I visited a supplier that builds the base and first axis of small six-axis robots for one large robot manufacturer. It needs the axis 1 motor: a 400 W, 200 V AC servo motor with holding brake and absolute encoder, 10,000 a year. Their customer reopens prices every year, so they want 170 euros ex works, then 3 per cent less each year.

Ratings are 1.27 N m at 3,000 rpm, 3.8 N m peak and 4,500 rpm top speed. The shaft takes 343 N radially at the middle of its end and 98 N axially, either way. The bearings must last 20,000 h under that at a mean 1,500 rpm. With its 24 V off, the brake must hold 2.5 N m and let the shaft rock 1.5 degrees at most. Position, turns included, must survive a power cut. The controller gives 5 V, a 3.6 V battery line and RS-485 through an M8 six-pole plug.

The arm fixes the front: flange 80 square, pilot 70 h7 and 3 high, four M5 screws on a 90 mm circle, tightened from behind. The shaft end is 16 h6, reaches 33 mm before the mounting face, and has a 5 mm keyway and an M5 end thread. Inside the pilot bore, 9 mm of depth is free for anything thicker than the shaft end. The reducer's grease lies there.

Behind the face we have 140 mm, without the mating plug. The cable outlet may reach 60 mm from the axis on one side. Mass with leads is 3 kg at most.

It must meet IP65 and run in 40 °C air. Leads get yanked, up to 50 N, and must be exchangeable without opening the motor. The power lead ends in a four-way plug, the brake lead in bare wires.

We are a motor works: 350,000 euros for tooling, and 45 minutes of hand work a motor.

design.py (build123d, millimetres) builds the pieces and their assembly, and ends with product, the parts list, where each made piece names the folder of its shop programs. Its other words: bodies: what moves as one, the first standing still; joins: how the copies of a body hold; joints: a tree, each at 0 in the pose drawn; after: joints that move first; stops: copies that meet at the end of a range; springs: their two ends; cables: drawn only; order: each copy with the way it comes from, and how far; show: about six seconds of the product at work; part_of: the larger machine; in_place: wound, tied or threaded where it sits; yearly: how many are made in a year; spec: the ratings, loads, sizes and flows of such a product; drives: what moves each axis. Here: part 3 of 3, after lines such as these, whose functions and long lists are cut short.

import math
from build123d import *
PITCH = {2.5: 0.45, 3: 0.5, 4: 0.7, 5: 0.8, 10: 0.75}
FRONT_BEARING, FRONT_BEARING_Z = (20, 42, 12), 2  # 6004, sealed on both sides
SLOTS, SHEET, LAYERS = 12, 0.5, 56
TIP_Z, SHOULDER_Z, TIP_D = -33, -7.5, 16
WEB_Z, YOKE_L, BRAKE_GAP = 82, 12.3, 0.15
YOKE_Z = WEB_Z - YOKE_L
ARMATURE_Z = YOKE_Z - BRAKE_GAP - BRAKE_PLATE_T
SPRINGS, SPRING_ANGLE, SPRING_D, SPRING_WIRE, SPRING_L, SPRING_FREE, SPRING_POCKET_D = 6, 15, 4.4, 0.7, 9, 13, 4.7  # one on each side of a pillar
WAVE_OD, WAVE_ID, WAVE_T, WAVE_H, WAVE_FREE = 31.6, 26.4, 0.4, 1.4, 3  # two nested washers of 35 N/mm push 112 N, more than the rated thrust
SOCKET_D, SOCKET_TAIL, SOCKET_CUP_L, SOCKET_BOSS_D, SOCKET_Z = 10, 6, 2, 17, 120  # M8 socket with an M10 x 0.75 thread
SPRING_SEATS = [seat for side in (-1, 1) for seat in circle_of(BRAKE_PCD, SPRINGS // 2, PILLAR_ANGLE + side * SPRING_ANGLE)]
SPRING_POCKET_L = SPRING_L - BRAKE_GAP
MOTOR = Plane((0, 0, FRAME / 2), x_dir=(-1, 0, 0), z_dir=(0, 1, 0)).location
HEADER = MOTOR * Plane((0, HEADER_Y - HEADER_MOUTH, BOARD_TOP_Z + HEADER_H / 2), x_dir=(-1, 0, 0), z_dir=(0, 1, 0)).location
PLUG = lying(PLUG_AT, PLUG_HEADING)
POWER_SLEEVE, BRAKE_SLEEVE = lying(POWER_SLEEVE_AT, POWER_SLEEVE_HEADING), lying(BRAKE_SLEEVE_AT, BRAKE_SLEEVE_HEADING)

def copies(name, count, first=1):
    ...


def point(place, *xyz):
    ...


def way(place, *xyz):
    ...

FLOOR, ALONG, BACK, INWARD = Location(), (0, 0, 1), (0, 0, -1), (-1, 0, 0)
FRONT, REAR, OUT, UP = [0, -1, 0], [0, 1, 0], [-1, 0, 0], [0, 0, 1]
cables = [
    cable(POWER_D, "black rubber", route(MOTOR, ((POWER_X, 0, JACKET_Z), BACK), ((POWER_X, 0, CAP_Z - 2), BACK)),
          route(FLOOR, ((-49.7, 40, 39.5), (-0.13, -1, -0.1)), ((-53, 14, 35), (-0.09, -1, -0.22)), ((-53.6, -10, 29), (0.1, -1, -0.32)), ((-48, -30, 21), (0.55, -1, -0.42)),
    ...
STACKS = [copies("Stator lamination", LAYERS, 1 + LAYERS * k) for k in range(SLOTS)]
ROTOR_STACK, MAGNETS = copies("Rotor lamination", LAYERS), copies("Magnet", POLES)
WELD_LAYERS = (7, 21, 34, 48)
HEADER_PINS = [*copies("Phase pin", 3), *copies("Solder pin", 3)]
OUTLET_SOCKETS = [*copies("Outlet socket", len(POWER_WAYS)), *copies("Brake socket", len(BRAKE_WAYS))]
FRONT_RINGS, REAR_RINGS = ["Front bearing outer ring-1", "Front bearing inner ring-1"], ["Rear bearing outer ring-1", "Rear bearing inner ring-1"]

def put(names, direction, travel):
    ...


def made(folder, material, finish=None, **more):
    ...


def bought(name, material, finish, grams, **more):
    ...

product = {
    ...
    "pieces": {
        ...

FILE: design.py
        "Rotor lamination": made("rotor_lamination", "electrical steel M400-50A"),
        "Balance plate": made("balance_plate", "brass C260", "brass"),
        "Brake hub": made("brake_hub", "sintered steel"),
        "Friction disc": made("friction_disc", "bakelite", "#4a3a2c plastic"),  # phenolic friction compound
        "Brake yoke": made("brake_yoke", "sintered steel"),  # soft magnetic iron powder
        "Armature": made("armature", "steel DC01"),
        "Fixed plate": made("fixed_plate", "steel DC01"),
        "Pillar": made("pillar", "free-cutting steel 11SMnPb30"),
        "Brake spring": made("brake_spring", "spring steel"),
        "Encoder base": made("encoder_base", "PBT-GF30", "black plastic"),
        "Encoder hub": made("encoder_hub", "aluminium 6061-T6", "aluminium"),
        "Encoder board": made("encoder_board", "FR4", "green plastic"),
        "Outlet cap": made("outlet_cap", "PBT-GF30 V0", "#2c2c30 plastic"),
        "Terminal header": made("terminal_header", "PBT-GF30 V0", "black plastic"),
        "Phase pin": made("phase_pin", "brass C260", "tin"),
        "Solder pin": made("solder_pin", "brass C260", "tin"),
        "Outlet insert": made("outlet_insert", "PBT-GF30 V0", "black plastic"),
        "Outlet gasket": made("outlet_gasket", "silicone", "black rubber"),
        "Power bush": made("power_bush", "rubber NBR", "black rubber"),
        "Brake bush": made("brake_bush", "rubber NBR", "black rubber"),
        "Coil": bought("enamelled copper wire 0.53 mm, class F, 60 turns", "copper", "copper", 10.5),
        "Terminal pin": bought("tinned brass terminal pin 1 x 6.2, with a knurled foot", "brass", "tin", 0.04),
        "Slot paper": bought("aramid insulating paper tape 28 x 0.13, class H", "aramid paper", "#e8dfc0 plastic", 0.08),
        "Stator potting": bought("mineral-filled epoxy potting resin, class F, V0", "epoxy", "#a8552a plastic", 40),
        "Stator socket": bought("turned board socket contact for a 1 mm pin, 1.9 x 4, 8 A", "brass", "tin", 0.1),
        "Outlet socket": bought("turned crimp socket contact for a 1 mm pin, 1.9 x 6.3, 0.3 to 0.75 mm2, 8 A", "brass", "tin", 0.11),
        "Brake socket": bought("turned crimp socket contact for a 1 mm pin, 1.9 x 6.3, 0.08 to 0.2 mm2, 2 A", "brass", "tin", 0.12),
        "Outlet potting": bought("epoxy potting resin, class F, V0", "epoxy", "black plastic", 2),
        "Magnet": bought("neodymium segment magnet N42SH 28 x 9 x 3, nickel plated", "neodymium", "nickel", 5.3),
        "Magnet band": bought("resin-impregnated glass banding tape 0.3 mm", "glass fibre", "#cfc08a plastic", 1.9),
        "Brake coil": bought("enamelled copper wire 0.2 mm, 1200 turns, taped: brake coil 24 V 7.2 W", "copper", "copper", 42),
        "Coil potting": bought("epoxy potting resin", "epoxy", "black plastic", 2),
        "Code disc": bought("reflective glass code disc 26 x 11.6 x 1 for the iC-PZ2656", "glass", "clear", 1.1),
        "Turn magnet": bought("ring magnet 15 x 11.6 x 1, two poles across", "neodymium", "nickel", 0.5),
        "Encoder header": bought("JST SM06B-GHS-TB header, 6 ways, 50 V 1 A, 105 C", "PA6 V0", "#e6e2d3 plastic", 0.2),
        "Encoder plug": bought("JST GHR-06V-S latching plug with crimp contacts, 6 ways, 50 V 1 A, 105 C", "PBT", "white plastic", 0.15),
        "Encoder socket": bought("M8 panel socket with its own seal, 6 poles, 30 V 1.5 A, IP67, thread M10 x 0.75", "brass", "nickel", 6,
                                 threads=[{"male": True, "d": SOCKET_D, "pitch": PITCH[10], "from": [0, 0, 0], "to": [0, 0, -SOCKET_TAIL]}]),
        "Shaft seal": bought("rotary shaft seal 20 x 36 x 7, type A, FKM", "rubber FKM", "black rubber", 10),
        "Shim": bought("shim ring 36 x 42 x 0.2, steel", "steel", "steel", 0.6),
        "Front bearing outer ring": {"bought": "BEARING 6004", "grams": 48},
        "Front bearing inner ring": {"bought": "BEARING 6004", "grams": 21},
        "Rear bearing outer ring": {"bought": "BEARING 6002", "grams": 21},
        "Rear bearing inner ring": {"bought": "BEARING 6002", "grams": 9},
        "Wave washer": bought(f"wave spring washer for a 32 bore, 31.6 x 26.4 x 0.4, {WAVE_FREE} high when free, 56 N at {WAVE_H}", "spring steel", "bright steel", 0.744, flexible=True),
        "Support washer": bought("shim ring 22 x 32 x 0.5, steel, DIN 988", "steel", "steel", 1.6),
        "Circlip": bought("bore circlip DIN 472 32 x 1.2, groove 33.7 x 1.3", "spring steel", "blackened steel", 2.4, flexible=True),
        "Dowel": {"bought": "ISO2338 3x6"},
        "Bearing O-ring": {"bought": "ORING 32x1"},  # all O-rings are of FKM
        "Holder O-ring": {"bought": "ORING 60.5x1"},
        "Front O-ring": {"bought": "ORING 70x1"},
        "Rear O-ring": {"bought": "ORING 69x1"},
        "Cover O-ring": {"bought": "ORING 66x1"},
        "Face screw": {"bought": "ISO7045 M2.5x20", "finish": "zinc steel"},  # with a locking patch, as are the hub, pillar and outlet screws
        "Sealing washer": bought("soft aluminium sealing washer 2.6 x 5 x 0.5", "aluminium", "aluminium", 0.02),
        "Plain washer": bought("small washer ISO 7092 M2.5, 2.7 x 5 x 0.5", "steel", "zinc steel", 0.05),
        "Encoder washer": bought("spring lock washer M2.5, DIN 127 B, 2.6 x 5.1 x 0.6", "spring steel", "zinc steel", 0.06),
        "Body screw": {"bought": "ISO4762 M4x80", "finish": "blackened steel"},
        "Body washer": bought("spring lock washer M4, DIN 127 B, 4.1 x 7.6 x 0.9", "spring steel", "zinc steel", 0.2),
        "Lock washer": bought("spring lock washer M3, DIN 127 B, 3.1 x 6.2 x 0.8", "spring steel", "zinc steel", 0.12),
        "Cover screw": {"bought": "ISO4762 M3x10", "finish": "blackened steel"},
        "Hub screw": {"bought": "ISO4762 M3x8", "finish": "blackened steel"},
        "Yoke screw": {"bought": "ISO4762 M3x8", "finish": "blackened steel"},
        "Pillar screw": {"bought": "ISO10642 M3x14"},
        "Earth screw": {"bought": "ISO7045 M3x6"},
        "Encoder screw": {"bought": "ISO7045 M2.5x12"},
        "Outlet screw": {"bought": "ISO7045 M2.5x10", "finish": "blackened steel"},
        "Outlet spacer": bought("round brass spacer 4 x 2.7 x 7", "brass", "brass", 0.4),
        "Earth lug": bought("bare crimp ring terminal M3, bent 90 degrees, 0.75 mm2", "copper", "tin", 0.4),
        "Power ferrule": bought("brass crimp ring 8.4 x 2, closed on a 7.6 cable", "brass", "tin", 0.17),
        "Brake ferrule": bought("brass crimp ring 5.3 x 2, closed on a 4.5 cable", "brass", "tin", 0.1),
        "Power sleeve": bought("adhesive-lined heat-shrink sleeve 9.5, cut to 21", "polyolefin", "black rubber", 0.3),
        "Brake sleeve": bought("adhesive-lined heat-shrink sleeve 6.4, cut to 19", "polyolefin", "black rubber", 0.2),
        "Power plug": bought("Mini-Universal MATE-N-LOK plug housing, 4 ways, 600 V 9 A", "PA6 V0", "#d9d8cb plastic", 1.6),
        "Contact": bought("Mini-Universal MATE-N-LOK crimp pin, 0.75 mm2, 9 A", "brass", "tin", 0.2),
        "Label": bought("self-adhesive polyester rating label 25 x 38", "PET", "#b9bcbc plastic", 0.1),
    },
    "bodies": {
        "housing": ["Frame-1"],
        "rotor": ["Shaft-1", *ROTOR_STACK, *MAGNETS, *copies("Balance plate", 2), "Magnet band-1", "Front bearing inner ring-1", "Rear bearing inner ring-1", "Brake hub-1",
                  "Encoder hub-1", "Code disc-1", "Turn magnet-1", "Hub screw-1", "Friction disc-1"],  # the friction disc also floats along its hub
        "armature": ["Armature-1"],
    },

    "joins": [
        *[[a, b, "glue"] for stack in (*STACKS, ROTOR_STACK) for a, b in zip(stack, stack[1:])],  # bonding varnish on the strip: the packs leave the die bonded and in line
        *[[STACKS[k - 1][layer], STACKS[k][layer], "weld"] for k in range(SLOTS) for layer in WELD_LAYERS],  # laser spots on the outer corners
        [STACKS[0][LAYERS // 2], "Frame-1", "press"],  # the hot frame shrinks onto the whole welded ring, over a film of epoxy
        *[[f"Terminal pin-{2 * k + end}", f"Insulator-{2 * k + 2}", "press"] for k in range(SLOTS) for end in (1, 2)],
        *[[f"Terminal pin-{2 * k + end}", f"Coil-{k + 1}", "solder"] for k in range(SLOTS) for end in (1, 2)],
        *[[pin, "Connection board-1", "solder"] for pin in (*copies("Terminal pin", 2 * SLOTS), *copies("Stator socket", 3))],
        *[[name, f"Coil-{k // 2 + 1}", "glue"] for k, name in enumerate(copies("Slot paper", 2 * SLOTS))],  # soaked with the potting resin
        ["Stator potting-1", "Frame-1", "glue"], ["Stator potting-1", "Connection board-1", "glue"],
        *[[name, "Shaft-1", "glue"] for name in ROTOR_STACK],  # retaining compound; the key carries the torque
        *[[name, "Shaft-1", "press"] for name in (*copies("Balance plate", 2), "Brake hub-1", "Front bearing inner ring-1", "Rear bearing inner ring-1")],
        *[[name, other, "glue"] for name in MAGNETS for other in ("Balance plate-1", "Magnet band-1")],  # the main bond is to the flats of the core's 56 sheets
        ["Balance plate-1", ROTOR_STACK[0], "glue"], ["Balance plate-2", ROTOR_STACK[-1], "glue"],  # hot brass eases on the shaft
        ["Shaft seal-1", "Seal holder-1", "press"],
        ["Rear bracket-1", "Frame-1", "glue"],  # a film of liquid gasket, since this seam runs under the outlet; it parts for service
        ["Encoder header-1", "Encoder board-1", "solder"], ["Encoder plug-1", "Encoder header-1", "press"],
        ["Coil potting-1", "Brake yoke-1", "glue"], ["Brake coil-1", "Coil potting-1", "glue"],
        ["Code disc-1", "Encoder hub-1", "glue"], ["Turn magnet-1", "Encoder hub-1", "glue"],
        ["Power bush-1", "Outlet cap-1", "press"], ["Brake bush-1", "Outlet cap-1", "press"], ["Dowel-1", "Rear bracket-1", "press"],
        *[["Terminal header-1", pin, "overmould"] for pin in HEADER_PINS],
        *[[name, "Outlet insert-1", "glue"] for name in OUTLET_SOCKETS],  # cured before the cap is potted, so that no resin runs past them
        *[[name, "Outlet potting-1", "glue"] for name in ("Outlet cap-1", "Outlet insert-1", "Power ferrule-1", "Brake ferrule-1")],
        *[[name, "Power plug-1", "press"] for name in copies("Contact", 4)],  # their lances latch in the housing
        ["Label-1", "Frame-1", "glue"],
    ],
    "joints": [
        {"name": "shaft", "type": "hinge", "on": "housing", "moves": "rotor", "at": point(MOTOR, 0, 0, FRONT_BEARING_Z), "axis": FRONT, "after": {"brake": BRAKE_GAP}},
        {"name": "brake", "type": "slide", "on": "housing", "moves": "armature", "at": point(MOTOR, 0, 0, ARMATURE_Z), "axis": REAR, "range": [0, BRAKE_GAP]},  # 360 ampere-turns pull 340 N, and 210 hot and worn, against 172 N of springs
    ],
    "stops": [{"joint": "brake", "at": 0, "between": ["Armature-1", "Friction disc-1"]}, {"joint": "brake", "at": BRAKE_GAP, "between": ["Armature-1", "Brake yoke-1"]}],
    "springs": [{"copy": f"Brake spring-{k}", "from": ["housing", point(MOTOR, x, y, YOKE_Z + SPRING_POCKET_L)], "to": ["armature", point(MOTOR, x, y, YOKE_Z - BRAKE_GAP)]}
                for k, (x, y) in enumerate(SPRING_SEATS, 1)],
    "drives": [
        {"joint": "shaft", "by": ["Coil-1", "Magnet-1"], "rated": 1.27, "peak": 3.8, "speed": 27000, "brake": True},  # 0.49 N m per ampere; 4500 rpm; the brake holds 2.9 N m
    ],
    "cables": cables,
    "order": [
        *[{"group": f"tooth {k + 1}", "steps": [
            {"put": stack[:1]}, *[put(name, REAR, 5) for name in stack[1:]],
            put(f"Insulator-{2 * k + 1}", FRONT, 20), put(f"Insulator-{2 * k + 2}", REAR, 20), put(copies("Terminal pin", 2, 2 * k + 1), REAR, 10),
            {"put": copies("Slot paper", 2, 2 * k + 1), "in_place": "wound"}, {"put": [f"Coil-{k + 1}"], "in_place": "wound"}]} for k, stack in enumerate(STACKS)],
        {"group": "connection board", "steps": [{"put": ["Connection board-1"]}, put(copies("Stator socket", 3), REAR, 8)]},
        {"group": "wound core", "steps": [{"put": ["@tooth 1"]}, *[put(f"@tooth {k}", REAR, 50) for k in range(2, SLOTS + 1)], put("@connection board", REAR, 15)]},
        {"group": "stator", "steps": [{"put": ["Frame-1"]}, put("@wound core", FRONT, 55), {"put": ["Stator potting-1"], "in_place": "poured"}]},
        {"group": "rotor core", "steps": [{"put": ROTOR_STACK[:1]}, *[put(name, REAR, 5) for name in ROTOR_STACK[1:]]]},
        {"group": "rotor", "steps": [
            {"put": ["Shaft-1"]}, put("Balance plate-1", REAR, 85), put("@rotor core", REAR, 85), put(MAGNETS, REAR, 85), put("Balance plate-2", REAR, 55),
            {"put": ["Magnet band-1"], "in_place": "wound"}, put("Brake hub-1", REAR, 45), put("Holding plate-1", FRONT, 55), put(FRONT_RINGS, FRONT, 55)]},
        {"group": "seal holder", "steps": [{"put": ["Seal holder-1"]}, put("Holder O-ring-1", REAR, 10)]},
        {"group": "brake", "steps": [
            {"put": ["Brake yoke-1"]}, put("Brake coil-1", FRONT, 15), {"put": ["Coil potting-1"], "in_place": "poured"}, put(copies("Brake spring", SPRINGS), FRONT, 15),
            put("Armature-1", FRONT, 15), put(copies("Pillar", 3), FRONT, 15), put("Friction disc-1", FRONT, 15), put("Fixed plate-1", FRONT, 15), put(copies("Pillar screw", 3), FRONT, 20)]},
        {"group": "terminal header", "steps": [{"put": HEADER_PINS}, put("Terminal header-1", OUT, 15)]},  # in the mould
        {"group": "rear bracket", "steps": [
            {"put": ["Rear bracket-1"]}, put("Dowel-1", FRONT, 15), put("Rear O-ring-1", FRONT, 10), put("Cover O-ring-1", REAR, 20), put("Bearing O-ring-1", REAR, 15),
            {"put": ["@terminal header"], "path": [[9, 0, 0], [0, -15, 0]]}, put("Earth lug-1", FRONT, 20), put("Lock washer-8", FRONT, 20), put("Earth screw-1", FRONT, 20),
            put("@brake", FRONT, 30), put(copies("Lock washer", 3, 5), REAR, 20), put(copies("Yoke screw", 3), REAR, 25)]},
        {"group": "code wheel", "steps": [{"put": ["Encoder hub-1"]}, put("Code disc-1", REAR, 8), put("Turn magnet-1", REAR, 8)]},
        {"group": "encoder board", "steps": [{"put": ["Encoder board-1"]}, put("Encoder header-1", REAR, 8)]},
        {"group": "cover", "steps": [{"put": ["Encoder cover-1"]}, put("Encoder socket-1", REAR, 15)]},
        {"group": "outlet insert", "steps": [{"put": ["Outlet insert-1"]}, put(OUTLET_SOCKETS, OUT, 12)]},
        {"group": "outlet", "steps": [
            {"put": ["Outlet cap-1"]},
            {"put": ["Power bush-1"], "path": [[0, 3, 0], [20, 0, 0]]}, {"put": ["Brake bush-1"], "path": [[0, -3, 0], [20, 0, 0]]},
            put(["Power ferrule-1", "Brake ferrule-1"], [1, 0, 0], 20), put("@outlet insert", [1, 0, 0], 10), {"put": ["Outlet potting-1"], "in_place": "poured"}]},
        {"group": "plug", "steps": [{"put": ["Power plug-1"]}, put(copies("Contact", 4), way(PLUG, *BACK), 25)]},
        {"group": "front bracket", "steps": [{"put": ["Front bracket-1"]}, put("Front O-ring-1", REAR, 10)]},
        # the motor is built on its shaft, which the nest holds by the tail while the front end goes on
        {"put": ["@rotor"]}, put("@front bracket", FRONT, 60),
        put("Shim-1", FRONT, 40), put("@seal holder", FRONT, 40), put(copies("Sealing washer", 4), FRONT, 10), put(copies("Face screw", 4), FRONT, 25), put("Shaft seal-1", FRONT, 40),
        # turned over, the shaft stands on its drive end, with the flange clear of the nest: the rear bearing is pressed against that end, and no force passes the front bearing's balls
        # a centre holds the shaft's tail until the rear bearing is in; the brake is lifted, and the shaft turned until the hub's square finds the disc
        put("@stator", REAR, 90), put("@rear bracket", REAR, 45), put(copies("Body washer", 4), REAR, 20), put(copies("Body screw", 4), REAR, 95),
        put(REAR_RINGS, REAR, 20), put("Wave washer-1", REAR, 10), put("Wave washer-2", REAR, 10), put("Support washer-1", REAR, 10), put("Circlip-1", REAR, 10),
        put("Encoder base-1", REAR, 10), put("@code wheel", REAR, 15), put("Hub screw-1", REAR, 20), put("@encoder board", REAR, 10),
        put(copies("Plain washer", 3), REAR, 10), put(copies("Encoder washer", 3), REAR, 10), put(copies("Encoder screw", 3), REAR, 20), put("Encoder plug-1", way(HEADER, *BACK), 5),
        put("@cover", REAR, 30), put(copies("Lock washer", 4), REAR, 40), put(copies("Cover screw", 4), REAR, 45),
        put("Outlet gasket-1", OUT, 10), put("@outlet", OUT, 20), put(copies("Outlet spacer", 2), OUT, 15), put(copies("Outlet screw", 2), OUT, 20),
        put("Power sleeve-1", way(POWER_SLEEVE, *ALONG), 25), put("Brake sleeve-1", way(BRAKE_SLEEVE, *ALONG), 25), put("@plug", way(PLUG, *ALONG), 25), put("Label-1", UP, 10),
    ],
    "show": [
        {"move": {"brake": BRAKE_GAP}, "seconds": 0.4}, {"move": {"shaft": 1080}, "seconds": 2.4}, {"move": {"shaft": 990}, "seconds": 0.5}, {"move": {"shaft": 900}, "seconds": 0.5},
        {"move": {"shaft": 0}, "seconds": 2}, {"move": {"brake": 0}, "seconds": 0.4},
    ],
    "spec": {
        "grams": 2540, "volts": 200, "watts": 400, "ip": 65,
        "mates": [["Front bracket-1", "PCD 90"], ["Shaft-1", "M5"]],
        "loads": [{"on": "Shaft-1", "newtons": 343, "way": [0, 0, -1], "at": point(MOTOR, 0, 0, (TIP_Z + SHOULDER_Z) / 2)},
                  {"on": "Shaft-1", "newtons": 98, "way": REAR, "at": point(MOTOR, 0, 0, TIP_Z)}, {"joint": "shaft", "newton_metres": 3.8}],
    },
}
